We want a toy for children from five up: two small cars that turn themselves into one standing robot when the child rolls one into the other. Kids love the crash and they love the robot, and nothing in our range gives them both. No batteries. Afterwards the child folds everything back by hand, without tools, and goes again. Plan on 100,000 sets a year.

Each car has to suit a small hand, so at most 110 mm long, 55 wide and 40 high, and the pair should stay under 80 g. The robot should look like a real step up from the cars: 120 to 155 mm tall, with a head, arms and legs you can make out. It's played with on tables and hard floors. Some kids will creep in at 0.2 m/s and others will shove at 1 m/s, and it has to work for both, with the other car standing still. They won't aim well either, so allow for hits 2.5 mm off line. It should be up on its feet within 2.5 seconds of the hit, because after that they start poking it. It must pass EN 71-1 and ASTM F963, including the drop tests and the rules on small parts, sharp ends and magnets. It doesn't have to fit anything else we sell.

On the making side we have our own toolroom, moulding presses, a paint and pad-print line and assembly benches. Around us there are suppliers for die castings, stampings, turned and headed parts, springs, rubber, magnets, small motors, electronics, fasteners and printed prototypes.

# The design

**What the crash has to do**

The pair may weigh 80 g; I plan for about 65 g. A car pushed at 1 m/s into a standing one of similar mass leaves the pair rolling at about 0.5 m/s, so the robot must rise while it moves. At 0.2 m/s a 30 g car carries only ½ × 0.03 × 0.2² = 0.6 mJ. The crash can therefore release energy but can't supply it. With no batteries, the child's folding must store it in springs.

**1. One car becomes the torso, the other the legs and a foot**

- Side by side on their tails, cars of 110 mm at most stay below the 120 mm minimum.
- Stacked on end, cars of 71 and 95 mm with a 5.6 mm joint reach 160 mm, which is too tall. Nothing would stay on the floor for a spring to push against.
- So the rear of the clear car stays down as a foot, and its front rises 90° about a hinge 26 mm up. The finned car is coupled to that front and ends up standing on its tail.

Height: 26 to the hinge, 64.3 to the coupling face and 46.7 to the top of the head make 137 mm. The foot measures 80 mm from toe tips to exhaust ends.

**2. Magnets finish what a slow push starts**

Releasing both cars takes about 1.4 N (estimate) over the last 1.7 mm, or 2.4 mJ. That is four times what the slow car brings, so a plain snap joint fails. Two 5 × 3 mm magnets in the nose face two of 5 × 5 mm in the socket, 2 mm apart when seated. I estimate 1.8 N where the latch starts to move and 4 N when seated.

The nose is 16 mm wide, with 0.2 mm a side at the bottom of the socket. Its bevelled face is 13 mm wide and the mouth 18.7 mm, so it can enter 2.85 mm off line.

**3. One hook for the torso, one latch for the legs**

Separate hooks for bonnet, wings and chest would need about 4 × 0.6 = 2.4 N, more than the 1.8 N that the magnets give at that point. Instead the parts hold one another. The hook holds the bonnet, the bonnet's teeth hold the wings, and the wings' floors hold the chest, whose walls trap the forearms.

- Hook: the nose pushes a trigger 1.7 mm, which turns the hook 7° and lifts its barb about 1.9 mm, against 1.1 mm of overlap.
- Latch: a rib in the socket pushes it 1.4 mm, against 0.9 mm of overlap. Folded, it holds 53 N·mm / 32 mm = 1.7 N from the lift spring.
- Wing catches: 0.2 mm of pin play over a 6.1 mm bearing lets a wing droop 0.8 mm at its catch, 24 mm out. The bonnet can lift too, so tooth and barb overlap by 2.8 mm.

**4. The lift is strong at the start and slowed throughout**

Folded, the hinge carries about 30 g at 91 mm and 17 g at 32 mm: 27 + 5 = 32 N·mm. A spring of 0.75 mm wire, 6.1 mm mean diameter and 7.5 turns gives about 21 N·mm/rad. Wound 145° it gives 53 N·mm; standing, with 55° left, 20 N·mm. Folded, the wire bears 32 × 53 / (π × 0.75³) = 1,280 MPa; its fatigue and loss of torque have yet to be worked out.

Undamped, the spring delivers about 57 mJ over the quarter turn and the weight takes less than 40. The rest would go into the stop and rock the robot over. A bought barrel damper, 20 N·mm at 20 rpm, forms the hinge's middle knuckle. The surplus starts at 21 N·mm but averages only about (57 − 40) / 1.57 = 11 N·mm. That drives it at about 11 rpm, so 90° takes roughly 1.4 s. Friction in the greased hinge, at an estimated 3 N·mm, should bring that to about 1.9 s.

A fast pair could still trip over its toes. A steel slug of 8 × 18 mm, about 7 g, lies in the foot's tail. I estimate that it moves the coupled cars' centre of mass from 4 mm ahead of the toe tips to 2.5 mm behind them. One gram more in the torso takes 0.7 mm of that, so the sum must be redone with weighed pieces.

**5. Flaps: full torque folded, some left at the stop**

Bonnet, wings and chest share one spring size: 0.35 mm wire, 4.55 mm mean diameter, 7.5 turns, 1.3 N·mm/rad. The elbows use 0.3 mm wire.

| Hinge | Swing | Weight, at most | Spring, folded | Spring, open |
|---|---|---|---|---|
| Roof | 215.5° | 0.4 N·mm | 5.3 | 0.4 |
| Flanks | 174° | 0.8 | 5.3 | 1.4 |
| Chest | 180° | 0.5 | 5.3 | 1.3 |
| Elbows | 170° | 0.2 | 3.1 | 0.4 |

On the standing robot the open bonnet hangs almost straight down, so its weight hardly loads the little torque left there. No stop needs a piece of its own. The bonnet lands on the fins, the wings' wheel screws meet the rear ones, the chest lies on a chassis rib, and each forearm rests on its wing's corner post.

**6. Nothing loose, nothing sharp**

The magnets sit in pockets that the neighbouring part shuts: prongs of the legs behind the nose, a rib of the body over the socket's. The open chest would expose a cut spring end, so a rib rises past it.

**Making**

- Shells, flaps, head, fins and nose block: ABS, injection moulded. 100,000 sets a year repay the tools, and hinges, wheel stubs and catches come out in one piece. Walls are mostly 1.3 mm, with 1° of draft outside and 0.6° on ribs. Side slides form the cross bores and stubs. Wings, chest, deck and shell are in the clear grade.
- Chest plate and knee pads are painted gold and the face silver, as separate pieces that need no masking.
- Wheels: black ABS, 14 mm, on 4 mm stubs.
- Trigger, hook and latch: acetal, because they slide under load on ABS.
- Eight pins, seven for hinges and one for the nose block: cold-headed steel, nickel plated, knurled at one end and pressed in. Moving lugs have 0.2 mm of play.
- Counterweight: cold-headed steel, zinc plated.
- Seven torsion springs of stainless 301 wire and two small compression springs of 304.
- Bought: damper (not among the supplies you list, so a source must be found), four magnets, twelve 2 × 6 screws, eight flanged wheel screws. There are no cables.

**Assembly**

1. Put latch and spring in the legs. Pin on the nose block with its magnets, screw on the shell and cement the knee pads.
2. Grease the lift pin and arbor, then fit the lift spring and damper. Lay the slug in the foot, screw on the deck and pin the foot to the legs.
3. Put magnets, trigger and return spring in the chassis, then the head (helmet and face cemented together), whose neck drops into a slot, then the hook.
4. Cement the fins to the body and screw it down on the chassis.
5. Cement the plate to the chest. Pin on the chest, the wings with their forearms, and last the bonnet. Chest, wings and bonnet are pinned 160° open, where their springs are wound only 75°, so they need no winding jig. The elbows, pinned 50° open, and the lift, pinned folded at 53 N·mm, still need one or a wider opening.
6. Screw each wheel on with its group, then fold and crash every pair.

For service, the screws open the chassis and body, the legs and shell, and the foot and deck. Pressed pins and cemented trim stay in.

**Check against the brief**

- Car size, at most 110 × 55 × 40 mm: met. Finned car 71 × 49 × 35 mm; clear car 95 × 49.4 × 33.5 mm, over its wheel screws.
- Robot height, 120 to 155 mm: met, 137 mm, with a separate head, two arms and legs.
- Mass under 80 g: about 65 g by estimate, to be weighed.
- No batteries: met.
- 2.5 mm off line: met for entry, at 2.85 mm. Full seating is to be tested.
- 0.2 to 1 m/s: to be tested, above all the fast end, where the toes brake the rolling pair; whether that tips it is to be calculated first.
- Up within 2.5 s: to be tested; about 1.9 s expected, if the damper's torque falls in step with its speed. Silicone oil usually brakes more than that when slow, so the maker's curve must settle the grade of oil.
- Folding by hand: to be tested. Against spring and damper, the legs need about (53 + 20) / 64 = 1.1 N at the nose. The bonnet should click shut at about 1 N, but could reach 8 N with the worst mouldings.
- EN 71-1 and ASTM F963: to be tested, with the magnet pockets first in the drop test.

Weak spots I accept, unless marked open:

- The toes clear the floor by only 1.0 mm, so a rug edge stops the car.
- On a slope of about 10° the robot should rock back onto the nubs under its exhaust pipes.
- Cars that meet 10° askew on a grippy floor may stick just short of seating. Open, since you expect poor aim: the funnel must take that angle, or you tell me what angle counts.
- Play along the chain of catches can leave a wing about 2° open and the grille about 1.4 mm low.
- The roof spring has only 19.5° of winding left when open. Open: it needs more if tolerance and set can use that up.

design.py (build123d, millimetres) builds the pieces and their assembly, and ends with product, the parts list, where each made piece names the folder of its shop programs. Its other words: bodies: what moves as one, the first standing still; joins: how the copies of a body hold; joints: a tree, each at 0 in the pose drawn; stops: copies that meet at the end of a range; followers: pushed along until they touch; springs: their two ends; order: each copy with the way it comes from, and how far; show: about six seconds of the product at work; comes_out: pulls right out; yearly: how many are made in a year; spec: the ratings, loads, sizes and flows of such a product. Part 1 of 3:

FILE: design.py
"""Two toy cars that spring up into one robot. The finned car is the torso, the clear car the legs and foot."""
import math
from bisect import bisect
from functools import cache
from itertools import accumulate

from build123d import *


# x runs across the cars, y toward their tails. Outlines are (u, v) or (u, v, corner radius); "half" outlines are mirrored about x = 0.
# A span is (from, to). The finned car's origin lies between its flank hinges, the clear car's under its rear axle.
WALL, DRAFT, RIB_DRAFT, GAP, RELIEF, SHOULDER_R = 1.3, 1.0, 0.6, 0.3, 0.2, 1.5
PIN_D, LIFT_PIN_D, PIN_GRIP, PIN_PLAY = 1.5, 2.0, 0.015, 0.2  # each pin grips by a knurl at one end, 0.2 larger than its shank; drawn plain
PEG_D, PEG_HOLE_D, PEG_LENGTH = 2.0, 2.05, 2.6
SCREW_D, SCREW_LENGTH, PILOT_D, SCREW_HOLE_D, SCREW_HEAD_D, SCREW_HEAD_H = 2.0, 6, 1.6, 2.3, 3.8, 1.7
BOSS_D, PILOT_DEPTH, SINK_D, SINK_DEPTH = 4.0, 6.0, 4.3, 1.9
COLLAR_D, COLLAR_H, SPIGOT_PLAY, LEAD_IN = 6.4, 1.2, 0.08, 0.4  # each screw boss is a spigot in a collar of the other shell
MAGNET_D, MAGNET_H, SOCKET_MAGNET_H, MAGNET_X, MAGNET_Z, MAGNET_SKIN, MAGNET_PLAY = 5.0, 3.0, 5.0, 3.8, 11.7, 0.95, 0.2
POCKET_R = (MAGNET_D + MAGNET_PLAY) / 2
SLIDER_T, SLIDER_PLAY, BARB_PLAY = 1.6, 0.2, 0.1
STROKE, LATCH_PUSH, LATCH_TRAVEL = 1.7, 1.4, 2.0  # the coupling pushes the trigger first, then the latch

# Wheels
WHEEL_D, WHEEL_W, DISH_D, DISH_DEPTH, STUB_D, WHEEL_PLAY = 14.0, 5.3, 6.8, 1.4, 4.0, 0.25
FLANGE_D, FLANGE_H, DOME_D, DOME_H, WHEEL_SCREW_LENGTH = 5.8, 0.5, 3.4, 1.4, 5
AXLE_Z, ARCH_R = WHEEL_D / 2, 8.3
STUB_LENGTH = WHEEL_W - DISH_DEPTH + 2 * WHEEL_PLAY

# Torsion springs: wire, mean radius, turns, legs, degrees wound in when the cars are folded
HINGE_SPRING = dict(wire=0.35, radius=2.275, turns=7.5, legs=(5, 5), wound=235)
ELBOW_SPRING = dict(wire=0.3, radius=1.7, turns=7.75, legs=(6, 3), wound=195)
LIFT_SPRING = dict(wire=0.75, radius=3.05, turns=7.5, legs=(7.5, 7.5), wound=145)
COIL_GAP, ARBOR_D, COIL_ROOM = 0.02, 3.7, 3.25
LEG_SEAT = HINGE_SPRING["radius"] + HINGE_SPRING["wire"] / 2
LIFT_SEAT = LIFT_SPRING["radius"] + LIFT_SPRING["wire"] / 2
RETURN_SPRING = dict(wire=0.2, outer=3.0, active_coils=7, free_length=8.4, fitted_length=6.8)

# Finned car: chassis and body
FLOOR, SEAM, FRONT_AXLE, REAR_AXLE, WELL_X, FLANK_X, TAIL = 4.8, 10.6, -17.8, 15.9, 16.6, 20.6, 29.7
FRONT_WALL_X, FRONT_WALL_TOP = 17.0, 18.8
SCREWS_A = [(12.1, 7.0), (12.1, 24.6)]
BODY_PLAN = [(19.4, -5), (FLANK_X, 7, 60), (FLANK_X, 19, 40), (19.4, TAIL - 0.5, 4.5), (0, TAIL, 60)]
CHASSIS_PLAN = [(20, -2), (FLANK_X, REAR_AXLE - ARCH_R), (WELL_X, REAR_AXLE - ARCH_R), (WELL_X, REAR_AXLE + ARCH_R),
                (20.2, REAR_AXLE + ARCH_R), (19.4, TAIL - 0.3, 3.8), (0, TAIL + 0.3, 60)]
BODY_TIERS = [(SEAM, 0), (17.6, 0.2), (22.6, 2.0)]  # height, inset
DECK_A = [(-3, 21.5, 21.2), (8, 21.5, 21.1), (16, 21.0, 20.5), (24, 19.8, 19.3), (32, 18.2, 17.7)]  # y, height at the middle and at the side
CABIN_A_BASE = 17
CABIN_A = [(-20.2, 5, 19.6, 3), (-19.2, 9.2, 21.6, 3), (-17.5, 12, 23.8, 3.1), (-14, 14.5, 26.6, 3.2), (-8, 15.9, 29.3, 3.2), (0, 16.5, 30.7, 3.1),
           (7, 16.5, 30.1, 3), (14, 15.2, 27.4, 3), (20, 11.5, 23.4, 3), (24.5, 6, 19.6, 3)]  # y, half width, top, fullness
FENDER_A = [(6.6, SEAM), (7.6, 16.2), (12.6, 19.1, 6), (25.6, 17.0), (25.6, SEAM)]
WINDOW_A, WINDOW_SILL = [(18, -10.5), (13.9, -10.2), (11.9, -4, 12), (11.7, 6, 25), (13.2, 15.5), (18, 16)], 22.1

# Finned car: hinges
FLANK_HINGE_X, KNUCKLE_R, LUG_Z, KNUCKLE_Z = 22.0, 2.5, (SEAM + COIL_ROOM, 16.8), (17.0, 21.1)
KNUCKLE_FOOT, KNUCKLE_END, FLANK_PIN_LENGTH = 6.0, 3.3, 14
ROOF_Y, ROOF_Z, ROOF_LUG_X, BARREL_X = -0.5, 32.7, 3.9, 10.6
CHEST_Z, CHEST_R, CHEST_LUG_X, CHEST_BARREL_X = 3.9, 2.2, 6.2, 10.6
LONG_PIN_LENGTH = 21
ELBOW_X, ELBOW_Y, ELBOW_PIN_LENGTH = 14.0, -30.5, 13
FLANK_SWING, ROOF_SWING, CHEST_SWING, ELBOW_SWING, LIFT_SWING = 174, 215.5, 180, 170, 90

# Coupling and latch of the finned car
SOCKET_Y, SOCKET_X, SOCKET_Z, SOCKET_WALL = (28.4, 34.0), 8.2, (7.1, 15.8), 1.3
THROAT_X, THROAT_Y, MOUTH_X, SOCKET_OUT_X, NOTCH_X = 8.5, 32.2, 9.4, 9.9, 10.1  # the funnel's half widths, and the notches that take it
MAGNET_Y = (SOCKET_Y[0] - MAGNET_SKIN - 0.1 - SOCKET_MAGNET_H, SOCKET_Y[0] - MAGNET_SKIN - 0.1)
HOOK_NOSE, TRIGGER_HEEL, TRIGGER_Z, FINGER_Z = 10.55, 20.8, FLOOR + WALL + 0.05, (11.6, 13.9)
HOOK_Y, HOOK_Z, HOOK_FOOT_Z, KNOB_Z, KNOB_D, TRUNNION_D = 13.3, 22.8, (7.4, 11.6), 9.0, 2.6, 2.2
RETURN_Z, RETURN_SHOULDER = 9.7, HOOK_NOSE + 0.2
CATCH_Y, CATCH_Z, CATCH_X = (-2.2, -0.9), (21.5, 23.7), 2.2
HOOK_OVERLAP, HOOK_RAMP, HOOK_RAMP_TOP = 1.1, 35, 25.7  # the ramp's angle from upright
HOOK_ROOM = 0.15  # the barb drops in this far ahead of the bonnet's loop
NECK_X, NECK_Z = 2.5, (12.0, 19.5)

# Bonnet, wings, forearms
BONNET_X, RIM_Z, LIP_Z = 10.6, 20.9, 14.3
BONNET_ROWS = [(-37, 16.9, 15.9), (-32.5, 18.8, 17.9), (-27, 20.6, 19.9), (-20, 21.7, 21.3), (-8, 21.9, 21.6)]  # y, height at the middle and at the edge
BONNET_PLAN = [(14, -9), (14, -33.4), (0, -35.9, 40)]
LOUVRES_Y = [-28.6, -26.4, -24.2, -22.0]
WING_X = BONNET_X + GAP
WING_ROWS = [(-34.9, 9.5, 16.4, 5), (-34.1, 13, 17.6, 5), (-33, 16.3, 18.6, 5.5), (-31.3, 18.8, 19.6, 6.5), (-28.5, 20.5, 20.6, 7.5),
             (-24, 21.2, 21.5, 8.5), (-18, 21.2, 22, 9), (-10, 20.8, 21.9, 9), (1, 20.2, 21.6, 9)]
WING_INNER_EDGE = [(WING_X, -40), (WING_X, -18.8), (15.1, -14.6, 7), (16.3, -6, 30), (16.6, 3)]
ELBOW_WINDOW_X, POST_X, POST_Y, ARM_Z, ARM_STEP = 21, 18.7, -30.2, (7.0, 13.9), 1.6
ELBOW_POCKET_Z, ELBOW_SEAT_TOP, THRUST_D, THRUST_H = 12.5, 15.5, 3.6, 0.25
TONGUE_X, TONGUE_Y, NOTCH_FLOOR, BARB_TOP = 7.3, (-25.4, -21.8), 15.6, 18.8  # the barb is taller than the wing can droop and the bonnet lift in their hinges
TOOTH_Y, TOOTH_TIP, GRIP_AT, GRIP_ANGLE = (-25.8, -20.4), 16.0, (8.9, 17.2), 20  # where the bonnet's tooth bears on the wing's barb, and its lean
WING_STOP = LEG_SEAT - 0.06
WING_FLOOR_X, FLOOR_PANEL = 11.4, [(12.6, -8.4), (15.2, -8.4), (17.4, -6.2), (17.4, -2.7), (12.6, 0.6)]
ARM_PLAN = [(11.2, -34.0, 0.4), (14.6, -33.4), (17.4, -32.1, 0.6), (17.2, -29.4, 1), (14.7, -26.8), (14.7, -11.5), (14.0, -10.5), (14.0, -8.3),
            (15.7, -7.8, 0.5), (15.7, -2.2, 0.8), (11.6, -2.2, 0.8), (10.4, -4.2, 0.5), (10.4, -8), (11.0, -8.6), (11.0, -10.5),
            (9.8, -11.5), (9.8, -25.5), (8.4, -28)]
LAMP_AT, LAMP_FACING, LAMP_H = (17.2, -30.6, 17.9), (0.58, -0.62, 0.53), 0.45
LAMP_A = [(-5.2, -1.2, 0.2), (2.4, -3.0, 4), (5.9, 2.0, 0.2), (-1.0, 2.5, 5)]
DOOR = [(-23.5, 17.3), (-13, 17.4, 9), (-7.4, 12, 8), (-7, 6.4), (2, 6.4), (2, 19.5), (-7, 19.6, 20), (-17, 19.3, 20)]  # the sunk panel behind the arch
FRONT_ARCH_LEAD = 1.1  # the front arch is longer toward the nose

# Chest, head, fins
CHEST_X, CHEST_TOP, GRILLE_X, EAR_Y = 9.75, 14.2, 10.5, (-13.2, -7.2)
EAR_X, EAR_Z = 14.2, (FLOOR + WALL + 0.05, FLOOR + WALL + 1.25)  # the ears lie on the flat of the wings' floors, past both bevels
LEG_GUARD_X, LEG_GUARD_TOP = (2.65, 4.15), CHEST_Z + HINGE_SPRING["legs"][0] + 0.1
CHEST_PANEL, BROW_Z = (-2.9, 2.9, -15.2, -8.6), 7.2
CHEST_PLAN = [(CHEST_X, -3), (CHEST_X, -15.8), (6.2, -22), (4.6, -34)]
GRILLE_PLAN = [(GRILLE_X, -32.9), (GRILLE_X, -36.2), (0, -37.4, 40)]
PLATE = [(0, -18.8), (4.5, -18.8), (6.5, -16), (7.5, -12), (7.5, -3), (10.2, -3), (10.2, -15.6), (6.5, -21.4), (5.3, -26), (2.9, -26), (2.6, -29.5), (1.6, -32.7), (0, -32.7)]
PLATE_PEGS = [(0, -22), (0, -29)]
HEAD_Y, HEAD_X, HEAD_Z, BROW_Y, FACE_X, FACE_Z = (-18.3, -2.8), 5.9, (7.7, 20.8), -8.8, 4.4, 8.9
FACE_Y = (HEAD_Y[0] + 4.3, HEAD_Y[1] + 0.3)
FIN_X, FIN_FOOT, FIN_TOP, FIN_Y, FIN_RISE, FIN_PEGS_Y = (10.1, 12.1), 18.9, 27.4, (11.5, 29.4), 30, (20.5, SCREWS_A[1][1])
FIN_HOLE_Z = 16.4
FIN_POST = [(FIN_Y[0], FIN_FOOT), (FIN_Y[1], FIN_FOOT), (FIN_Y[1], FIN_TOP, 0.6), (FIN_Y[0] + 9, FIN_TOP + 0.4, 40), (FIN_Y[0], FIN_TOP - 0.2)]
BLADE = [(-1, 14.8), (0.8, 15.6), (8.0, 22.6, 0.6), (9.0, 31.3, 0.5), (6.4, 31.6), (5.9, 31.1), (2.8, 31.1, 0.5), (2.0, 29.35), (-1, 29.3)]  # along the slope, y

# Clear car
COUPLED, APPROACH = 95.7, 60  # its rear axle when the cars are coupled; how far apart they stand
FRONT_AXLE_B, WELL_X_B, FLANK_X_B, FLOOR_B, TAIL_B = -48.0, 18.4, 22.0, 3.8, 12.5
LIFT_Y, LIFT_Z, LIFT_R, LIFT_LUG_X, LIFT_EAR_X, LIFT_PIN_LENGTH = -3.0, 26.0, 3.2, (10.3, 13.3), 17.5, 35
FOOT_PLAN = [(FLANK_X_B, -45), (FLANK_X_B, 2, 30), (20, TAIL_B, 4)]
FOOT_EDGE = [(20, 17.7), (-9.5, 17.7), (-16.5, 16.7), (-32, 14.3), (-35, 8), (-37.5, 6.6), (-37.5, 0)]
DECK_B = [(-40, 13.2, 12.6), (-33, 15.8, 15.2), (-24, 18.6, 18.2), (-15, 21.0, 20.6), (-6, 21.9, 21.4), (15, 21.7, 21.2)]
DECK_TIERS = [(FLOOR_B + WALL + 0.1, -0.25), (19.2, 0), (23, 2.0)]
POD_NOSE = [(-30, 22), (-37.3, 8.3), (-37.4, 0)]
WELL_B = [(15.1, -46), (15.1, -10), (13.6, -7), (13.6, LIFT_Y + LIFT_SEAT)]
POD_X, FLOOR_END, TOE_Z, TOE_X, TOE_TIP = 16.2, -27.0, (1.0, 4.2), (10.3, 15.8), -52.5
PIPE_X, PIPE_Z, PIPE_D, PIPE_END, PIPE_RINGS_Y = 11.0, 4.6, 4.6, 27.5, (19.3, 24.9)
HEEL_Y, HEEL_Z, STUB_PIPE_Z, STUB_PIPE_D, STUB_PIPE_END = (25.3, 27.1), 1.5, 8.0, 3.8, 17.6
SILL_NOTCH_Y, SILL_NOTCH_Z = (-25.3, -15.5), 4.7
TOWER_BASE, TOWER_TOP, TOWER_Z = (5.6, 13.2, 1.5, 12.0), (6.3, 12.5, 8.2, 13.9), 30.5
SCREWS_FOOT, SCREWS_LEGS = [(17.6, -22.0), (14.6, 7.0)], [(12.6, -55.7), (7.7, -13.6)]
SHELL_PLAN = [(22.7, -28), (22.5, -60, 4.5), (12.5, -63.4, 10), (0, -63.7, 100)]
HIP_Z, SHELL_TIERS = (5.6, 7.8), [(7.8, 0), (17.2, 0.3), (23, 2.6)]
BONNET_B = [(-66, 17.9, 17.2), (-60, 19.7, 19.1), (-54, 20.8, 20.3), (-45, 21.5, 21.2), (-27, 22.0, 21.7)]
FENDER_EDGE = [(-38.0, 5), (-37.8, 8.2), (-33, 19.5), (-33, 24)]
LEG_X, LEG_Z, LEG_END, THIGH_Z, THIGH_END = 13.3, (12.6, 17.6), -1.0, 4.7, -27.5
VENTS_Y, VENT_Z, FOG_X, FOG_Z, FOG_D = [(-35, -27), (-21.5, -19.5), (-18.5, -16)], (13.8, 15.8), (14, 16.8), 9.4, 1.8
CABIN_B = [(-47.4, 4.5, 19.6, 3), (-46, 8.6, 21.6, 3), (-43.5, 11.8, 24.2, 3), (-39, 14.1, 27.8, 3.2), (-33, 14.7, 31.2, 3.4), (-25, 14.7, 33.5, 3.5),
           (-17, 14.7, 33.1, 3.5), (-11, 14.4, 31, 3.5), (-4, 12.6, 27.4, 3.5)]
WINDOW_B = [(17, -35.5), (13.2, -35), (11.3, -28, 12), (11.2, -14, 6), (12.3, -11.3), (17, -11.3)]
LAMP_B_AT, LAMP_B_FACING = (19.2, -60.3, 17.3), (0.62, -0.62, 0.48)
LAMP_B = [(-5.4, -3.2), (-2.4, -4.2), (-1.4, -2.2), (5.4, -1.4), (6.0, 1.6, 1), (0.5, 2.9, 6), (-5.2, 2.0, 2)]
NOSE_Y, NOSE_X, NOSE_Z, NOSE_PIN_Y, NOSE_PIN_Z = (SOCKET_Y[0] - COUPLED, -59.3), SOCKET_X - 0.2, (7.3, 15.1), -61.4, 12.2
NOSE_FACE_X, NOSE_BEVEL = 6.5, 1.7
LATCH_Z, LATCH_LUG_Y, LEDGE_Y, LEDGE_Z, OVERLAP = (7.8, 10.2), (-54.0, -52.0), -34.6, 7.8, 0.9
BARB_LAND, LATCH_RAMP, LEDGE_RAMP, LATCH_HEAD_T, RAIL_X, RAIL_Z = 0.4, 2.4, 2.6, 2.6, (1.8, 3.0), 11.2  # both ramps lean 45 degrees
CATCH_B_X, CATCH_B_Y, BAR_Y, BAR_Z = 1.5, (-39.2, LEDGE_Y - OVERLAP - GAP), -32.6, 1.3
KEEPER_Z = LATCH_Z[1] + RETURN_SPRING["outer"] + GAP
DAMPER_D, DAMPER_X, ROTOR_D, ROTOR_FLATS, ROTOR_END, BARREL_B_X = 6.0, (-3.0, 5.0), 4.6, 3.2, 7.4, 5.65  # the lift hinge's middle knuckle
WEIGHT_D, WEIGHT_LENGTH, WEIGHT_Y, WEIGHT_PLAY, CRADLE_X = 8.0, 18, 6.4, 0.15, (5.8, 6.75)
WEIGHT_Z = FLOOR_B + WALL + WEIGHT_D / 2
KNEE_KEY_Y, KNEE_KEY_D = -3.1, 1.5  # a second peg clocks each pad
KNEE_AT, KNEE_BASE, KNEE_TOP, KNEE_H = (7.7, -5.0), (-3.4, 3.4, -5.3, 3.9), (-2.6, 2.6, -1.6, 3.6), 4.4

CUT = Mode.SUBTRACT


# ---------------------------------------------------------------- drafted extrusions and lofts

def spot(axis, u, v, w):
    return {"x": Vector(w, u, v), "y": Vector(u, w, v), "z": Vector(u, v, w)}[axis]


def whole(half):
    return [*half, *((-p[0], *p[1:]) for p in reversed(half) if p[0])]


def rect(u0, u1, v0, v1, r=0):
    return [(u0, v0, r), (u1, v0, r), (u1, v1, r), (u0, v1, r)]


def both(*solids):
    return [s for solid in solids for s in (solid, solid.mirror(Plane.YZ))]


def outline(axis, w, points, inset=0.0):
    """A closed outline across an axis, with its corner radii, moved inward by inset."""
    spots = [Vector(p[0], p[1]) for p in points]
    sense = math.copysign(1, sum(a.cross(b).Z for a, b in zip(spots, spots[1:] + spots[:1])))
    corners = []
    for k, p in enumerate(points):
        come, go = (spots[k] - spots[k - 1]).normalized(), (spots[(k + 1) % len(spots)] - spots[k]).normalized()
        turn = math.atan2(come.cross(go).Z, come.dot(go)) * sense
        inward = Vector(-come.Y - go.Y, come.X + go.X).normalized() * sense
        tip = spots[k] + inward * (inset / math.cos(turn / 2))
        r = max(p[2] - math.copysign(1, turn) * inset, 0.15) if p[2:] and p[2] else 0
        run, crest = r * abs(math.tan(turn / 2)), math.copysign(r / math.cos(turn / 2) - r, turn)
        corners.append([spot(axis, q.X, q.Y, w) for q in (tip - come * run, tip + inward * crest, tip + go * run)])
    edges = []
    for (a, b, c), following in zip(corners, corners[1:] + corners[:1]):
        if (c - a).length > 1e-6:
            edges.append(Edge.make_three_point_arc(a, b, c))
        if (following[0] - c).length > 1e-6:
            edges.append(Edge.make_line(c, following[0]))
    return Wire(edges)


def lean(height, draft=DRAFT):
    return abs(height) * math.tan(math.radians(draft))


def tiers(axis, points, levels, inset=0.0):
    return Solid.make_loft([outline(axis, w, points, inset + step) for w, step in levels], ruled=True)


def pad(axis, points, start, end, draft=DRAFT, inset=0.0):
    """An extrusion that narrows from start to end by its draft."""
    if not draft:
        return Solid.extrude(Face(outline(axis, start, points, inset)), spot(axis, 0, 0, end - start))
    return tiers(axis, points, [(start, 0), (end, lean(end - start, draft))], inset)


def block(x, y, z, draft=DRAFT, r=0):
    """A box of three spans that narrows from the first z to the second."""
    return pad("z", rect(*x, *y, r), *z, draft)


def frustum(base, top, z, r=0):
    return Solid.make_loft([outline("z", h, rect(*sides, r)) for sides, h in zip((base, top), z)], ruled=True)


def rod(axis, u, v, d, start, end, draft=0.0):
    at = Plane(spot(axis, u, v, start), z_dir=spot(axis, 0, 0, end - start))
    if not draft:
        return Solid.make_cylinder(d / 2, abs(end - start), at)
    return Solid.make_cone(d / 2, d / 2 - lean(end - start, draft), abs(end - start), at)


def across(half):
    return -half, half


def evened(rows, count):
    """Rows at even steps, on curves that pass through the given ones without overshoot."""
    steps = [math.hypot(b[0] - a[0], b[1] - a[1]) for a, b in zip(rows, rows[1:])]
    rates = [[(v - u) / h for u, v in zip(a, b)] for a, b, h in zip(rows, rows[1:], steps)]
    slopes = [rates[0], *([2 * p * q / (p + q) if p * q > 0 else 0 for p, q in zip(a, b)] for a, b in zip(rates, rates[1:])), rates[-1]]
    out = []
    for i in range(count):
        s, k = i * sum(steps) / (count - 1), 0
        while k < len(steps) - 1 and s > steps[k]:
            s, k = s - steps[k], k + 1
        t, h = s / steps[k], steps[k]
        out.append([(1 + 2 * t) * (1 - t) ** 2 * a + t * (1 - t) ** 2 * h * p + t * t * (3 - 2 * t) * b + t * t * (t - 1) * h * q
                    for a, b, p, q in zip(rows[k], rows[k + 1], slopes[k], slopes[k + 1])])
    return out


def arch_section(y, half, top, fullness, base, foot):
    """A full-shouldered arch on base, whose drafted sides go on down to foot."""
    high, spans = top - base, 16
    turns = [k * math.pi / 400 for k in range(401)]
    rise = [math.sin(t) ** (2 / fullness) if 0 < k < 400 else 0 for k, t in enumerate(turns)]
    slant = lean(high, 2 * DRAFT)
    fine = [Vector((half - slant * r) * math.copysign(abs(math.cos(t)) ** (2 / fullness), math.cos(t)), y, base + high * r) for t, r in zip(turns, rise)]
    down = Vector(lean(base - foot, 2 * DRAFT), 0, foot - base)
    fine = [fine[0] + down, *fine, fine[-1] + Vector(-down.X, 0, down.Z)]
    run = [0, *accumulate((b - a).length for a, b in zip(fine, fine[1:]))]
    marks = [(bisect(run, s := run[-1] * k / spans) - 1, s) for k in range(1, spans)]
    points = [fine[0], *(fine[i] + (fine[i + 1] - fine[i]) * ((s - run[i]) / (run[i + 1] - run[i])) for i, s in marks), fine[-1]]
    ways = [Vector(-slant, 0, way * high).normalized() * (run[-1] / spans) for way in (1, -1)]
    return Wire([Edge.make_spline(points, ways, parameters=list(range(spans + 1)), scale=False), Edge.make_line(fine[-1], fine[0])])


def dome(rows, base, inset=0.0):
    """A rounded body along y through rows (y, half width, top, fullness), its skin moved inward by inset."""
    rows, wires = evened(rows, 18), []
    for k, (y, half, top, fullness) in enumerate(rows):
        dy, dw, dz = (b - a for a, b in zip(rows[max(k - 1, 0)][:3], rows[min(k + 1, len(rows) - 1)][:3]))
        shift = inset * dw / math.hypot(dy, dw)
        wires.append(arch_section(y + shift, half - inset * dy / math.hypot(dy, dw), top + shift * dz / dy - inset * math.hypot(1, dz / dy), fullness, base, base - 1 - max(inset, 0)))
    return Solid.make_loft(wires)


def under(rows, half, inset=0.0):
    """All that lies under a crowned panel through rows (y, height at the middle, height at x = half)."""
    wires, reach = [], 30
    for y, middle, edge in evened(rows, 9):
        side, foot = middle - (middle - edge) * (reach / half) ** 2 - inset, -6 - inset
        wires.append(Wire([Edge.make_three_point_arc((reach, y, side), (0, y, middle - inset), (-reach, y, side)),
                           *Wire.make_polygon([(-reach, y, side), (-reach, y, foot), (reach, y, foot), (reach, y, side)], close=False).edges()]))
    return Solid.make_loft(wires)


def shouldered(body, inset):
    """Rounds the edge of a body's crowned top. The inside of a shell stays sharp."""
    top = max((f for f in body.faces() if f.normal_at().Z > 0.8), key=lambda f: f.area)
    return body if inset > 0 else body.solid().fillet(SHOULDER_R - inset, top.edges())


def badge(at, facing, points, deep, bevel):
    """A bevelled pad that crosses a curved corner squarely, for a lamp."""
    plane = Plane(at, x_dir=Vector(0, 0, 1).cross(Vector(facing)), z_dir=facing)
    return plane.location * pad("z", points, -deep, 1, bevel, -lean(0.6 * deep, bevel))


def wheel_arch(y, grow=0.0, lead=0.0):
    r = ARCH_R + grow
    return [(y - r - lead, 0), (y + r, 0), (y + r, AXLE_Z + r, r), (y - r - lead, AXLE_Z + r, r + lead)]


def stub(y, well_x):
    return rod("x", y, AXLE_Z, STUB_D + 0.1, well_x - 0.6, well_x + STUB_LENGTH, RIB_DRAFT)


def stub_pilot(y, well_x):
    return rod("x", y, AXLE_Z, PILOT_D, well_x - WALL - 0.4, well_x + STUB_LENGTH + 1)


def screw_boss(x, y, foot, top):
    """A boss that hangs from a shell; it is trimmed to the shell's skin."""
    return rod("z", x, y, BOSS_D, foot, top, -RIB_DRAFT).cut(rod("z", x, y, PILOT_D + 0.06, foot - 1, foot + PILOT_DEPTH, RIB_DRAFT))


def sink(x, y, face):
    return rod("z", x, y, SINK_D + 0.1, face - 1, face + SINK_DEPTH, DRAFT)


def bore_mouth(x, y, d, face, way):
    """The lead-in of an upright bore that opens on face, upward (1) or downward (-1)."""
    return rod("z", x, y, d - 0.1, face - way * (LEAD_IN + 0.05), face + way * 0.1, -40)


def collar(x, y, foot, seat):
    """A boss whose rim locates the other shell's screw boss, which stands on seat."""
    d = BOSS_D + SPIGOT_PLAY
    return rod("z", x, y, COLLAR_D, foot, seat + COLLAR_H, DRAFT).cut(rod("z", x, y, d, seat, seat + 2 * COLLAR_H, -RIB_DRAFT), bore_mouth(x, y, d, seat + COLLAR_H, 1))


def sink_boss(x, y, face):
    return collar(x, y, face + 0.5, face + SINK_DEPTH + WALL)


def screw_hole(x, y, face):
    return rod("z", x, y, SCREW_HOLE_D, face - 1, face + SINK_DEPTH + WALL + 0.5)


# ---------------------------------------------------------------- finned car: torso

@cache
def cabin_a(inset=0.0):
    return dome(CABIN_A, CABIN_A_BASE, inset)


@cache
def rear_deck(inset=0.0):
    levels = [(z - (inset > 0) * (z == SEAM), step) for z, step in BODY_TIERS]
    return shouldered(tiers("z", whole(BODY_PLAN), levels, inset) & under(DECK_A, FLANK_X, inset), inset)


def knuckle_plan(end):
    # A gusset behind the knuckle takes its load into the flank
    out, inside = FLANK_HINGE_X + KNUCKLE_R, FLANK_HINGE_X - KNUCKLE_R
    return [(18.6, end - 1.5), (inside, end - 2), (inside, -KNUCKLE_R, KNUCKLE_R), (out, -KNUCKLE_R, KNUCKLE_R), (out, end, 0.4), (FLANK_HINGE_X + 0.3, end), (18.6, end + 3.7)]


def flank_pin_hole(start, end):
    return rod("z", FLANK_HINGE_X, 0, PIN_D - PIN_GRIP, start, end)


def chassis_front():
    """What lies ahead of the front wall."""
    return block(across(24), (-9, LEG_SEAT - 0.03), (FLOOR - 0.5, 25), -RIB_DRAFT)


def socket():
    """Floor and roof carry the torso. The sides open to a funnel, which takes a nose that comes 2.8 aside."""
    (back, mouth), (low, high) = SOCKET_Y, SOCKET_Z
    rows = [(back, SOCKET_X, 0), (THROAT_Y, THROAT_X, 0.05), (mouth + 0.1, MOUTH_X, LEAD_IN)]
    return Solid.make_loft([outline("y", y, rect(*across(half), low - flare, high + flare, 0.3)) for y, half, flare in rows], ruled=True)


def magnet_cores():
    return both(block((MAGNET_X - POCKET_R, MAGNET_X + POCKET_R), MAGNET_Y, (FLOOR - 1, MAGNET_Z - 3.8)))


def chest_pin_hole():
    return rod("x", 0, CHEST_Z, PIN_D - PIN_GRIP, CHEST_LUG_X, CHEST_BARREL_X + 1)


def make_chassis():
    top, channel, r = FLOOR + WALL, SLIDER_T / 2 + SLIDER_PLAY, CHEST_R
    # The barrels are round up to the pin's height, so that the chest's floor swings clear of them; their gussets begin above it
    barrel = [(-r, CHEST_Z - r, r), (r, CHEST_Z - r, r), (r, CHEST_Z), (r + 0.9, FLOOR + 0.3), (r + 0.9, CHEST_Z + r), (-r, CHEST_Z + r, r)]
    housing = (TRIGGER_HEEL + 0.05, SOCKET_Y[0])
    with BuildPart() as chassis:
        add(pad("z", whole(CHASSIS_PLAN), SEAM, FLOOR))
        add(pad("z", whole(CHASSIS_PLAN), SEAM + 1, top, inset=WALL), mode=CUT)
        # Front wall with the neck's slot, and the plates behind the wheels
        wall = whole([(19.5, FLOOR + 0.4), (19.5, SEAM), (FRONT_WALL_X + 1.3, SEAM), (FRONT_WALL_X, FRONT_WALL_TOP)])
        add(pad("y", wall, 0, 6, 0) & block(across(24), (0, LEG_SEAT + WALL + 0.05), (FLOOR, 25), RIB_DRAFT))
        add(chassis_front(), mode=CUT)
        add(block(across(NECK_X + 0.1), (0, 8), (NECK_Z[0], 25), -RIB_DRAFT), mode=CUT)
        add(both(block((WELL_X - WALL + 0.05, WELL_X - 0.05), (REAR_AXLE - ARCH_R, REAR_AXLE + 5), (SEAM - 1, AXLE_Z + ARCH_R + 0.5))))
        # Hinge knuckles and wheel stubs
        add(both(pad("z", knuckle_plan(KNUCKLE_END), SEAM, KNUCKLE_FOOT), stub(REAR_AXLE, WELL_X),
                 pad("x", barrel, CHEST_LUG_X + GAP, CHEST_BARREL_X, 0)))
        add(both(flank_pin_hole(0, SEAM + 1), chest_pin_hole(), stub_pilot(REAR_AXLE, WELL_X)), mode=CUT)
        # Rib on which the open chest stops
        add(block(across(6), (20, 20 + WALL), (FLOOR + 0.5, 2 * CHEST_Z - FLOOR)))
        # Socket with its pusher rib, and the pockets of the magnets
        add(block(across(SOCKET_X + 0.2), housing, (FLOOR + 0.5, MAGNET_Z + 3.2), RIB_DRAFT))
        sleeve = rect(*across(SOCKET_OUT_X), SOCKET_Z[0] - SOCKET_WALL - 0.1, SOCKET_Z[1] + SOCKET_WALL)
        add(pad("y", sleeve, housing[1] - 2, SOCKET_Y[1]) & block(across(12), (housing[1] - WALL, 40), (FLOOR, 20), RIB_DRAFT))
        add(socket(), mode=CUT)
        pusher = SOCKET_Y[0] + LATCH_PUSH + GAP
        add(tiers("y", rect(*across(SLIDER_T / 2 - 0.05), SOCKET_Z[0] - 0.7, LATCH_Z[1] - 0.1), [(SOCKET_Y[0] - 0.5, 0), (pusher - 0.5, 0.03), (pusher, GAP)]))
        divider = block(across(MAGNET_X - POCKET_R), housing, (MAGNET_Z - POCKET_R, FINGER_Z[0] - GAP), RIB_DRAFT)
        add(block(across(MAGNET_X + POCKET_R), (MAGNET_Y[0] - MAGNET_PLAY, MAGNET_Y[1]), (MAGNET_Z - MAGNET_D / 2, 20), -RIB_DRAFT).cut(divider), mode=CUT)
        add(block(across(channel), (housing[0] - 1, SOCKET_Y[0] + 0.05), (FINGER_Z[0] - SLIDER_PLAY, 20), -RIB_DRAFT), mode=CUT)
        add(magnet_cores(), mode=CUT)
        # Channel of the trigger, spring pocket, and the posts that bear the hook; their fronts hold the spring pressed until the hook is in
        coil, post_top, seat = RETURN_SPRING["outer"] / 2, HOOK_Z + TRUNNION_D / 2, TRUNNION_D / 2 + BARB_PLAY
        add(both(block((channel, channel + 1.2), (HOOK_Y, housing[0] + 0.5), (top - 0.5, SEAM), RIB_DRAFT),
                 block((coil + 0.2, coil + 1.4), (LEG_SEAT + 0.8, HOOK_NOSE + 1), (top - 0.5, RETURN_Z + coil), RIB_DRAFT),
                 block((channel - 0.01, channel + 1.6), (RETURN_SHOULDER, 2 * HOOK_Y - RETURN_SHOULDER), (top - 0.5, post_top), RIB_DRAFT)))
        add(block(across(2), (LEG_SEAT + 0.8, HOOK_NOSE - STROKE - 0.5), (top - 0.5, RETURN_Z - coil - 0.05), 0))
        slot = whole([(seat, HOOK_Z - seat, seat), (seat, post_top - LEAD_IN), (seat + 2 * LEAD_IN, post_top + LEAD_IN)])
        add(pad("x", [(HOOK_Y + u, *rest) for u, *rest in slot], -4, 4, 0), mode=CUT)
        add(pad("y", whole([(channel, post_top - 2 * LEAD_IN), (channel + 2 * LEAD_IN, post_top + LEAD_IN)]), HOOK_Y - 4, HOOK_Y + 4, 0), mode=CUT)
        # Screw bosses, each joined to the walls of its corner
        (u, front), (_, rear), reach = *SCREWS_A, COLLAR_D / 2 - 0.7
        corners = [((u - reach, WELL_X - 1), (LEG_SEAT + 1, front + reach)), ((SOCKET_X, WELL_X - 1), (rear - reach, TAIL - 1))]
        for (x, y), corner in zip(SCREWS_A, corners):
            web = block(*corner, (top - 0.5, FLOOR + SINK_DEPTH + WALL), RIB_DRAFT)
            add(both(web, sink_boss(x, y, FLOOR)))
            add(both(sink(x, y, FLOOR), screw_hole(x, y, FLOOR)), mode=CUT)
    return chassis.part


def on_seam(z):
    """A point of the body's front face."""
    return lean(ROOF_Z - z, RIB_DRAFT) - 0.02, z


def body_front():
    """What lies ahead of the seam through the cabin."""
    return pad("x", [on_seam(5), on_seam(ROOF_Z), (-30, ROOF_Z), (-30, 5)], -30, 30, 0)


def body_notches():
    """Openings in the body's lower edge: wheel arches, room for the wings' lugs, and the socket."""
    return [*both(pad("x", wheel_arch(REAR_AXLE), WELL_X + 1, 26, 0), block((17.5, 27), (-5, KNUCKLE_R + 0.1), (SEAM - 2, KNUCKLE_Z[0]), RIB_DRAFT)),
            block(across(NOTCH_X + 0.1), (SOCKET_Y[0] - WALL - 0.1, 35), (SEAM - 2, SOCKET_Z[1] + SOCKET_WALL + 0.1))]


def upper_knuckle_bore():
    return [flank_pin_hole(SEAM, KNUCKLE_Z[1] - 1), bore_mouth(FLANK_HINGE_X, 0, PIN_D, KNUCKLE_Z[0], -1)]


def roof_pin_hole():
    return rod("x", ROOF_Y, ROOF_Z, PIN_D - PIN_GRIP, ROOF_LUG_X, BARREL_X + 1)


def roof_notches():
    """Room for the bonnet's lug and its spring; behind the hinge, room for the lug to swing on."""
    left = -ROOF_LUG_X - GAP + 0.15
    return [block((left, ROOF_LUG_X + COIL_ROOM - 0.05), (-5, ROOF_Y + LEG_SEAT + 0.05), (ROOF_Z - 5.5, 38), -RIB_DRAFT),
            block((left - 0.1, ROOF_LUG_X + GAP), (0, ROOF_Y + 5.6), (ROOF_Z - 4.1, 38), -RIB_DRAFT)]


def fin_holes():
    return both(*(rod("z", FIN_X[1], y, PEG_HOLE_D, FIN_HOLE_Z, 25) for y in FIN_PEGS_Y))


def side_windows(points, sill, recessed):
    return [w.cut(recessed) for w in both(pad("z", points, sill, 40, -DRAFT))]


def make_body():
    seat, r = ROOF_Y + LEG_SEAT, KNUCKLE_R
    barrel = [(ROOF_Y - r, ROOF_Z - r, r), on_seam(ROOF_Z - r), on_seam(26), (3.6, 26), (ROOF_Y + r - 0.2, ROOF_Z + r, r - 0.2), (ROOF_Y - r, ROOF_Z + r, r)]
    with BuildPart() as body:
        add([rear_deck(), cabin_a()])
        add(both(pad("x", FENDER_A, WELL_X, 26, 0) & rear_deck(-RELIEF)))
        add(side_windows(WINDOW_A, WINDOW_SILL, cabin_a(RELIEF)), mode=CUT)
        add(body_front(), mode=CUT)
        # Barrels of the roof hinge; the left one leaves room for the spring
        for x in ((-ROOF_LUG_X - GAP, -BARREL_X), (ROOF_LUG_X + COIL_ROOM + 0.1, BARREL_X)):
            add(tiers("x", barrel, [(x[0], 0), (x[1] - math.copysign(0.5, x[1]), 0), (x[1], 0.4)]) & block((min(x) - 0.06, max(x) + 0.06), (-9, 12), (25, 38)))
        add([rear_deck(WALL), cabin_a(WALL)], mode=CUT)
        # Bulkhead over the neck, keeper of the hook, cover of the magnets, and bosses
        inside = [block(across(14.5), (seat, seat + WALL - 0.2), (NECK_Z[1] + 0.05, 34), -RIB_DRAFT) & cabin_a(WALL / 2),
                  block(across(3.2), (HOOK_Y - 0.5, HOOK_Y + 0.5), (HOOK_Z + TRUNNION_D / 2 + SLIDER_PLAY, 34), -RIB_DRAFT) & cabin_a(WALL / 2),
                  block(across(MAGNET_X + 1.5), (SOCKET_Y[0] - 3.1, SOCKET_Y[0] - 1.9), (MAGNET_Z + POCKET_R + 0.1, 25), -RIB_DRAFT) & rear_deck(WALL / 2)]
        add(inside)
        add([block(across(SLIDER_T / 2 + GAP), (0, 4), (15, 29), RIB_DRAFT), block(across(SLIDER_T / 2 + GAP), (HOOK_Y - 2, HOOK_Y + 2), (20, HOOK_Z + 2.4), 0)], mode=CUT)
        for (x, y), skin in zip(SCREWS_A, (cabin_a(WALL / 2), rear_deck(WALL / 2))):
            boss = screw_boss(x, y, FLOOR + SINK_DEPTH + WALL, 32)
            add(both(boss.cut(block(across(30), (0, 40), (CABIN_A_BASE, 40), 0)).fuse(boss & skin)))
        add([*roof_notches(), *body_notches()], mode=CUT)
        add(both(tiers("z", knuckle_plan(KNUCKLE_R), [(KNUCKLE_Z[0], 0), (KNUCKLE_Z[1] - 0.4, 0.07), (KNUCKLE_Z[1], 0.4)])))
        add(both(*upper_knuckle_bore(), roof_pin_hole()), mode=CUT)
        add(fin_holes(), mode=CUT)
    return body.part


def blade_place():
    """The blade's plane: it rises outward from the post."""
    return Plane((FIN_X[1] - 0.1, 0, FIN_TOP - 1.7), x_dir=Vector(1, 0, 0).rotate(Axis.Y, -FIN_RISE), z_dir=Vector(0, 0, 1).rotate(Axis.Y, -FIN_RISE)).location


@cache
def make_fin_left():
    with BuildPart() as fin:
        # The groove between post and blade is filled, so that the fin draws sideways
        add([pad("x", FIN_POST, FIN_X[1], FIN_X[0]), pad("x", FIN_POST, FIN_X[1], FIN_X[1] + 4, -DRAFT) & blade_place() * pad("z", BLADE, 0, 3, 0)])
        add(pad("x", [(19, FIN_FOOT + 0.05), (FIN_Y[1] - 0.05, FIN_FOOT + 0.05), (FIN_Y[1] - 0.05, 23.3, 0.4), (22.5, 23.3), (19, 21)], FIN_X[1] - 0.5, FIN_X[1] + 1.4))
        for y in (19.5, 25):
            add(pad("y", [(FIN_X[1] - 0.5, 22), (FIN_X[1] + 0.6, 22), (FIN_X[1] + 3, FIN_TOP - 0.1), (FIN_X[1] - 0.5, FIN_TOP - 1.8)], y, y + 1.1, 0))
        add(blade_place() * pad("z", BLADE, -0.6, 0.6, 0))
        add([blade_place() * block(u, y, (0.4, 0.6 + RELIEF), 30) for u, y in (((3.6, 4.4), (20, 25)), ((4.4, 5.2), (27.3, 30.7)), ((7.2, 8), (28, 30.8)))])
        add([rear_deck(-0.03), cabin_a(-0.03)], mode=CUT)
        add([rod("z", FIN_X[1], y, PEG_D, top - PEG_LENGTH - 0.6, top + 0.6) for y, top in zip(FIN_PEGS_Y, (20.8, 20))])
    return fin.part


def make_fin_right():
    return mirrored(make_fin_left())


def mirrored(part):
    with BuildPart() as other:
        add(part.mirror(Plane.YZ))
    return other.part


def make_trigger():
    # Slider that the other car's nose pushes forward
    face, rear, toe = HOOK_Y + KNOB_D / 2 + 0.03, SOCKET_Y[0] + STROKE, HOOK_FOOT_Z[0] - GAP
    with BuildPart() as trigger:
        with BuildSketch(Plane.YZ):
            Polygon((HOOK_NOSE + 0.5, TRIGGER_Z), (TRIGGER_HEEL, TRIGGER_Z), (TRIGGER_HEEL, FINGER_Z[0]), (rear, FINGER_Z[0]), (rear, FINGER_Z[1]),
                    (TRIGGER_HEEL - 2.4, FINGER_Z[1]), (TRIGGER_HEEL - 4.4, SEAM), (face + LEAD_IN, SEAM), (face, SEAM - LEAD_IN), (face, toe), (HOOK_NOSE + 0.5, toe), align=None)
        extrude(amount=SLIDER_T / 2, both=True)
    return trigger.part


def make_hook():
    # Rocker whose barb holds the bonnet's loop; the return spring presses its foot against the trigger
    face, over, tip = CATCH_Y[0] - HOOK_ROOM, CATCH_Z[1] + 0.2, CATCH_Z[1] - HOOK_OVERLAP
    nose = face - 0.6 - lean(HOOK_RAMP_TOP - tip, HOOK_RAMP)
    with BuildPart() as hook:
        with BuildSketch(Plane.YZ):
            Polygon((HOOK_Y, HOOK_Z - 1.4), (HOOK_Y, HOOK_Z + 1.6), (face + 2, over + 2.3), (nose, HOOK_RAMP_TOP + 0.4), (nose, HOOK_RAMP_TOP), (face - 0.6, tip),
                    (face, tip), (face, over), (2, over), align=None)
            Polygon((HOOK_Y - 1.5, HOOK_Z), (HOOK_Y - 0.8, KNOB_Z), (HOOK_Y + 0.8, KNOB_Z), (HOOK_Y + 1.5, HOOK_Z), align=None)
            Polygon((HOOK_NOSE, HOOK_FOOT_Z[0] + LEAD_IN), (HOOK_NOSE + 2 * LEAD_IN, HOOK_FOOT_Z[0]), (HOOK_Y - 1, HOOK_FOOT_Z[0]), (HOOK_Y, KNOB_Z - 1),
                    (HOOK_Y, HOOK_FOOT_Z[1] + 1), (HOOK_NOSE, HOOK_FOOT_Z[1]), align=None)
            with Locations((HOOK_Y, HOOK_Z)):
                Circle(2.1)
            with Locations((HOOK_Y, KNOB_Z)):
                Circle(KNOB_D / 2)
        extrude(amount=SLIDER_T / 2, both=True)
        with BuildSketch(Plane.YZ), Locations((HOOK_Y, HOOK_Z)):
            Circle(TRUNNION_D / 2)
        extrude(amount=SLIDER_T / 2 + 2, both=True)
    return hook.part


def helmet_plan():
    return whole([(2.2, HEAD_Z[0]), (HEAD_X, HEAD_Z[0] + 1.6, 1.2), (HEAD_X, HEAD_Z[1], 2.6)])


def helmet_opening():
    return pad("y", rect(*across(FACE_X + 0.15), 0, 11.2), HEAD_Y[1] + 1, BROW_Y)


def helmet_room():
    return pad("y", rect(*across(FACE_X + 0.2), FACE_Z + 0.9, NECK_Z[1] + 0.15, 0.5), HEAD_Y[1] + 1, HEAD_Y[0] + 4.3, RIB_DRAFT)


def make_helmet():
    crown, chin = HEAD_Y
    with BuildPart() as helmet:
        add(tiers("y", helmet_plan(), [(chin, 0), (crown + 4.5, 0.25), (crown + 2.3, 0.9), (crown + 1, 2.0)]))
        # Crest, forehead plate and ears
        add(pad("x", [(crown + 4, 9.5), (crown, 9.8, 0.8), (crown, 17.4, 1.5), (crown + 4, 19)], -1.3, 1.3, 0) & pad("y", rect(-1.25, 1.25, 5, 25), crown + 5, crown - 1))
        add(tiers("y", rect(-2.1, 2.1, BROW_Z, 10.4), [(BROW_Y, 0), (crown + 4, 0.15), (crown + 1.6, 1.2)]))
        add(both(tiers("y", rect(HEAD_X - 1, HEAD_X + 1.3, 12.3, 17.7, 0.9), [(chin, 0), (chin - 5.5, 0.1), (chin - 6.8, 0.7)])))
        # Lines of the forehead plate
        line, deep = [(0.6, BROW_Y - 0.8), (1.0, BROW_Y - 0.8), (1.6, crown + 3), (1.2, crown + 3)], BROW_Z + RELIEF + 0.05
        add([*both(pad("z", line, 0, deep, 0)), block(across(0.2), (crown + 3, BROW_Y - 2.2), (0, deep), 0)], mode=CUT)
        add([helmet_room(), helmet_opening()], mode=CUT)
    return helmet.part


def face_rooms():
    top, chin = FACE_Y
    return [block(across(FACE_X - 1.2), (top + 1.2, chin - 1.2), (NECK_Z[1] + 1, FACE_Z + 2.4)),
            block(across(NECK_X - 1.1), (chin - 2, LEG_SEAT + WALL + 0.05), (NECK_Z[1] + 1, NECK_Z[0] + WALL))]

def make_face():
    (top, chin), wall_y = FACE_Y, LEG_SEAT + WALL + 0.25
    with BuildPart() as face:
        add(block(across(FACE_X), FACE_Y, (NECK_Z[1], FACE_Z + 1.3), r=0.6))
        add(frustum((-FACE_X + 0.25, FACE_X - 0.25, BROW_Y + 0.1, chin - 0.25), (-1.6, 1.6, BROW_Y + 0.2, chin - 1), (FACE_Z + 1.3, FACE_Z - 0.3)))
        add(frustum((-0.9, 0.9, BROW_Y + 0.3, BROW_Y + 3.4), (-0.35, 0.35, BROW_Y + 1.8, BROW_Y + 3.2), (FACE_Z, FACE_Z - 1.1)))
        add(block(across(1.2), (BROW_Y + 4.2, BROW_Y + 4.7), (FACE_Z - 1, FACE_Z - 0.1), 0), mode=CUT)
        # Neck, with flanges on both sides of the front wall
        add(block(across(NECK_X + 0.1), (chin - 0.5, wall_y + 0.5), (NECK_Z[1], NECK_Z[0])))
        add([block(across(FACE_X), y, (NECK_Z[1], NECK_Z[0]), RIB_DRAFT) for y in ((LEG_SEAT - WALL, LEG_SEAT), (wall_y - 0.2, wall_y + WALL - 0.2))])
        # Rib that shuts the pocket of the hook's spring
        add(block(across(WALL / 2), (wall_y + 0.5, HOOK_NOSE - STROKE), (NECK_Z[1], RETURN_Z + RETURN_SPRING["outer"] / 2 + SLIDER_PLAY), RIB_DRAFT))
        add(face_rooms(), mode=CUT)
    return face.part


# ---------------------------------------------------------------- finned car: bonnet, chest, arms

@cache
def bonnet_panel(inset=0.0):
    return tiers("z", whole(BONNET_PLAN), [(LIP_Z - (inset > 0), 0), (16.4, 0.1), (23, 2.5)], inset) & under(BONNET_ROWS, BONNET_X, inset)


def catch_window():
    return block(across(CATCH_X), CATCH_Y, (CATCH_Z[1], 38), -RIB_DRAFT)


def roof_lug_hole():
    return rod("x", ROOF_Y, ROOF_Z, PIN_D + PIN_PLAY, -ROOF_LUG_X - 1, ROOF_LUG_X + COIL_ROOM + 1)


def on_grip(z):
    """A point of the leaning face on which the bonnet's tooth holds the wing's barb. The lean draws the wing in, and frees the tooth as the bonnet lifts."""
    return GRIP_AT[0] + (GRIP_AT[1] - z) * math.tan(math.radians(GRIP_ANGLE)), z


def make_bonnet():
    r = KNUCKLE_R
    lug = [(ROOF_Y - r - 0.3, ROOF_Z + r), (ROOF_Y + r, ROOF_Z + r, r), (ROOF_Y + r, ROOF_Z - r, r), (ROOF_Y - 0.1, ROOF_Z - r), (ROOF_Y - 0.1, 28), (-6.8, 28), (-6.6, 31.2, 1)]
    with BuildPart() as bonnet:
        add(bonnet_panel() & block(across(BONNET_X), (-40, -13), (0, 30), 0))
        # Lower strips with louvres at both sides, rib and badge
        lower = under(BONNET_ROWS, BONNET_X, 0.3)
        strip = pad("z", [(7.1, -38), (7.1, -34), (8.6, -20.5), (12, -19.3), (12, -38)], 12, 25, 0)
        add(both(strip.cut(lower)), mode=CUT)
        slats = [pad("z", [(8.1, y - 0.9), (10.3, y + 0.3), (10.3, y + 1.4), (8.1, y + 0.2)], 17, 25, 0) for y in LOUVRES_Y]
        proud, inner = under(BONNET_ROWS, BONNET_X, -RELIEF), under(BONNET_ROWS, BONNET_X, WALL / 2)
        add(both(*((s & under(BONNET_ROWS, BONNET_X, 0.05)).cut(inner) for s in slats)))
        add([(pad("z", whole(half), 15, 25, 0) & proud).cut(inner) for half in ([(0.35, -27), (0.7, -18.3)], [(0, -34), (0.9, -33.2), (1.1, -31.6)])])
        # Windscreen and side windows
        add(cabin_a() & pad("x", [(-0.15, RIM_Z), (-0.35, 34), (-25, 34), (-25, RIM_Z)], -20, 20, 0))
        add(side_windows(WINDOW_A, WINDOW_SILL, cabin_a(RELIEF)), mode=CUT)
        add(both(rod("x", ROOF_Y, ROOF_Z, 2 * (r + 0.45), ROOF_LUG_X, BARREL_X + 1)), mode=CUT)
        add(pad("x", lug, *across(ROOF_LUG_X + 1), 0) & block(across(ROOF_LUG_X + 0.08), (-12, 5), (27, 38)))
        add(pad("z", whole([(3.1, -6), (3.1, -7.7), (0, -9)]), 26, 33, 0) & cabin_a(-0.5))
        add([cabin_a(WALL), bonnet_panel(WALL) & block(across(BONNET_X + 1), (-40, -12), (0, RIM_Z + 0.3), 0)], mode=CUT)
        add(rod("x", ROOF_Y, ROOF_Z, ARBOR_D, ROOF_LUG_X - 0.5, ROOF_LUG_X + COIL_ROOM))
        add(block((ROOF_LUG_X + 0.1, ROOF_LUG_X + COIL_ROOM), (ROOF_Y - LEG_SEAT, 2), (26, ROOF_Z - 2), 0), mode=CUT)
        # Ribbed loop for the hook
        add(block(across(CATCH_X + 1.2), (CATCH_Y[0] + 0.05, CATCH_Y[1] - 0.05), (CATCH_Z[0], 30.4), -RIB_DRAFT))
        add(both(block((CATCH_X + 0.1, CATCH_X + 1.3), (CATCH_Y[0] - 3, CATCH_Y[0] + 0.5), (CATCH_Z[0] + 0.1, 30), -RIB_DRAFT) & cabin_a(WALL / 2)))
        add(catch_window(), mode=CUT)
        # Webs that brace the loop
        add(both(block((CATCH_X + 0.5, ROOF_LUG_X + COIL_ROOM + 0.5), (ROOF_Y - LEG_SEAT - WALL, ROOF_Y - LEG_SEAT - 0.1), (CATCH_Z[0] + 0.8, 31), -RIB_DRAFT) & cabin_a(WALL / 2 - 0.1)))
        # Teeth that hold the wings by their noses; their backs spread wings that are pinched too far
        (x, z), (root, _) = on_grip(TOOTH_TIP + LEAD_IN), on_grip(BARB_TOP)
        tooth = [(root - 0.05, 23), on_grip(BARB_TOP), (x, z), (x + 0.5, TOOTH_TIP), (BONNET_X - LEAD_IN, TOOTH_TIP), (BONNET_X - 0.08, BARB_TOP + 0.6), (BONNET_X - 0.03, 23)]
        add(both(pad("y", tooth, -30, -20, 0) & block((0, 20), TOOTH_Y, (TOOTH_TIP - 1, 22), -DRAFT) & inner))
        add(roof_lug_hole(), mode=CUT)
    return bonnet.part


def chest_lug_hole():
    return rod("x", 0, CHEST_Z, PIN_D + PIN_PLAY, -CHEST_LUG_X - 1, CHEST_LUG_X + 1)


def grille(inset=0.0):
    """The grille leans back; its face is moved inward by inset."""
    back = GRILLE_PLAN[0]
    sections = [outline("z", z, whole([(back[0] - lean(z - FLOOR), back[1] - lean(z - FLOOR))] + [(x and x - lean(z - FLOOR), y + set_back + inset, *r) for x, y, *r in GRILLE_PLAN[1:]]))
                for z, set_back in ((FLOOR, 0), (LIP_Z - 0.5, 1.9))]
    return Solid.make_loft(sections, ruled=True)


def make_chest():
    top = FLOOR + WALL
    with BuildPart() as chest:
        add(pad("z", whole([(CHEST_X, -LEG_SEAT), (CHEST_X, -24), (GRILLE_X - 1, -34)]), FLOOR, top, 0))
        add(pad("z", whole(CHEST_PLAN), FLOOR + 0.5, CHEST_TOP, RIB_DRAFT, 0.02))
        add(pad("z", whole([(CHEST_X, 0), *CHEST_PLAN[1:]]), top, CHEST_TOP + 1, -RIB_DRAFT, WALL + 0.1), mode=CUT)
        # Grille: a recessed field between two posts, with two cranked bars
        add(grille())
        field = pad("y", whole([(8.2, 5.9), (7.2, 12.9)]), -40, -33.2, 0)
        bars = [pad("y", whole(half), -40, -30, 0) for half in ([(4.3, 10.9), (5.6, 12.2), (5.0, 12.7), (4.0, 11.7)], [(4.2, 7.6), (5.2, 8.4), (8.5, 8.4), (8.5, 9.2), (4.9, 9.2), (3.9, 8.4)])]
        add(field.cut(*bars).cut(grille(0.7)), mode=CUT)
        # Raised panel in the pan; shut, it stops on the helmet's brow
        add(pad("z", rect(*CHEST_PANEL, 0.8), top - 0.2, BROW_Z - 0.02, 20))
        # Lug with the spring's arbor and seat; bevelled ears that rest on the wings, and sockets of the plate
        lug = [(-LEG_SEAT - 1, FLOOR), (-CHEST_R - 0.05, FLOOR), (-CHEST_R, CHEST_Z - CHEST_R, CHEST_R - 0.1), (CHEST_R, CHEST_Z - CHEST_R, CHEST_R), (CHEST_R, top, CHEST_R), (-LEG_SEAT - 1, top)]
        add(pad("x", lug, -CHEST_LUG_X, CHEST_LUG_X - COIL_ROOM, 0))
        add(rod("x", 0, CHEST_Z, ARBOR_D, 0, CHEST_LUG_X))
        seat = (-LEG_SEAT - 1.1, -LEG_SEAT - 0.01)
        add(block(across(CHEST_LUG_X), seat, (top - 0.5, top + 1.4)))
        # Behind the spring's leg the seat rises past the wire's cut end, which fingers reach when the chest is open
        add(block(LEG_GUARD_X, seat, (top - 0.5, LEG_GUARD_TOP)))
        add(chest_lug_hole(), mode=CUT)
        add(both(tiers("z", rect(CHEST_X - 1.2, EAR_X, *EAR_Y, 1), [(EAR_Z[0], 0.7), (EAR_Z[0] + 0.5, 0), (EAR_Z[1] - LEAD_IN, 0.01), (EAR_Z[1], 0.6)])))
        for x, y in PLATE_PEGS:
            add(rod("z", x, y, BOSS_D + GAP, top - 0.5, CHEST_TOP, RIB_DRAFT))
            add([rod("z", x, y, PEG_HOLE_D, CHEST_TOP - PEG_LENGTH - GAP, CHEST_TOP + 1), rod("z", x, y, PEG_D - GAP, CHEST_TOP, top + 2, DRAFT)], mode=CUT)
    return chest.part


def make_chest_plate():
    top = CHEST_TOP + WALL
    with BuildPart() as plate:
        add(tiers("z", whole(PLATE), [(CHEST_TOP, 0), (top - 0.4, 0.02), (top, 0.35)]))
        add(frustum((-2.3, 2.3, -29.4, -22.8), (-1.7, 1.7, -26.6, -23.2), (top - 0.2, top + 0.9)))
        add(rod("z", 0, -24.9, 2.4, top + 0.5, top + 1.3, 20))
        add(both(*(pad("z", [(8.2, y), (9.6, y - 1.4), (9.6, y - 2.2), (8.2, y - 0.8)], top - 0.3, top + 1, 0) for y in (-4.2, -8))), mode=CUT)
        add([rod("z", x, y, PEG_D, CHEST_TOP + 0.3, CHEST_TOP - PEG_LENGTH) for x, y in PLATE_PEGS])
    return plate.part


@cache
def wing_skin(inset=0.0):
    """The top falls outward by the draft."""
    return dome(WING_ROWS, FLOOR, inset).rotate(Axis((WING_X + 2, 0, RIM_Z), (0, 1, 0)), DRAFT)


def wing_inside():
    """What lies inboard of the wing's edge along bonnet and cabin."""
    return pad("z", [*WING_INNER_EDGE, (-30, 3), (-30, -40)], -5, 30, 0)


def wing_well(grow=0.0):
    return pad("x", wheel_arch(FRONT_AXLE, grow, FRONT_ARCH_LEAD), WELL_X - grow, 26, -DRAFT)


def elbow_window():
    """The forearm swings through it. The corner post that it leaves has a flat for the forearm's shoulder."""
    window = pad("x", rect(-40, FRONT_AXLE - 6.6, ARM_Z[0] - GAP, ARM_Z[1] + 0.25), ELBOW_WINDOW_X, 5, -RIB_DRAFT)
    post = [(POST_Y - lean(ARM_Z[1]), 0), (0, 0), (0, 20), (POST_Y + lean(20 - ARM_Z[1]), 20)]
    return window.cut(pad("x", post, POST_X, 25, 0))


def ledge(z, x):
    """What lies under a face that has height z at x, and is drafted toward the wing's core."""
    return pad("y", [(5, 0), (25, 0), (25, z + lean(25 - x, RIB_DRAFT)), (5, z - lean(x - 5, RIB_DRAFT))], -40, 5, 0)


def elbow_spring_room():
    r = ELBOW_SPRING["radius"] + ELBOW_SPRING["wire"]
    return pad("z", [(5, ELBOW_Y - r - 0.2), (ELBOW_X + r, ELBOW_Y - r, r - 0.1), (ELBOW_X + r, ELBOW_Y + r - GAP), (5, ELBOW_Y + r - GAP)], ARM_Z[1], ELBOW_SEAT_TOP, 0)


def elbow_pin_hole():
    return rod("z", ELBOW_X, ELBOW_Y, PIN_D - PIN_GRIP, 0, FLOOR + ELBOW_PIN_LENGTH + 0.2)


def tongue_notch():
    (x, z), (foot, _) = on_grip(BARB_TOP - LEAD_IN), on_grip(NOTCH_FLOOR)
    notch = [(x - 1.2, BARB_TOP + LEAD_IN), (x - 0.01, z), (foot - 0.01, NOTCH_FLOOR), (WING_X - 0.1, NOTCH_FLOOR), (WING_X, 25), (x - 1.2, 25)]
    return pad("y", notch, TONGUE_Y[0] - 0.5, TONGUE_Y[1] + 0.5, 0)


def floor_panel():
    return pad("z", FLOOR_PANEL, FLOOR - 0.5, FLOOR + RELIEF, 10)


def wing_lug_hole():
    return rod("z", FLANK_HINGE_X, 0, PIN_D + PIN_PLAY, 0, LUG_Z[1] + 1)
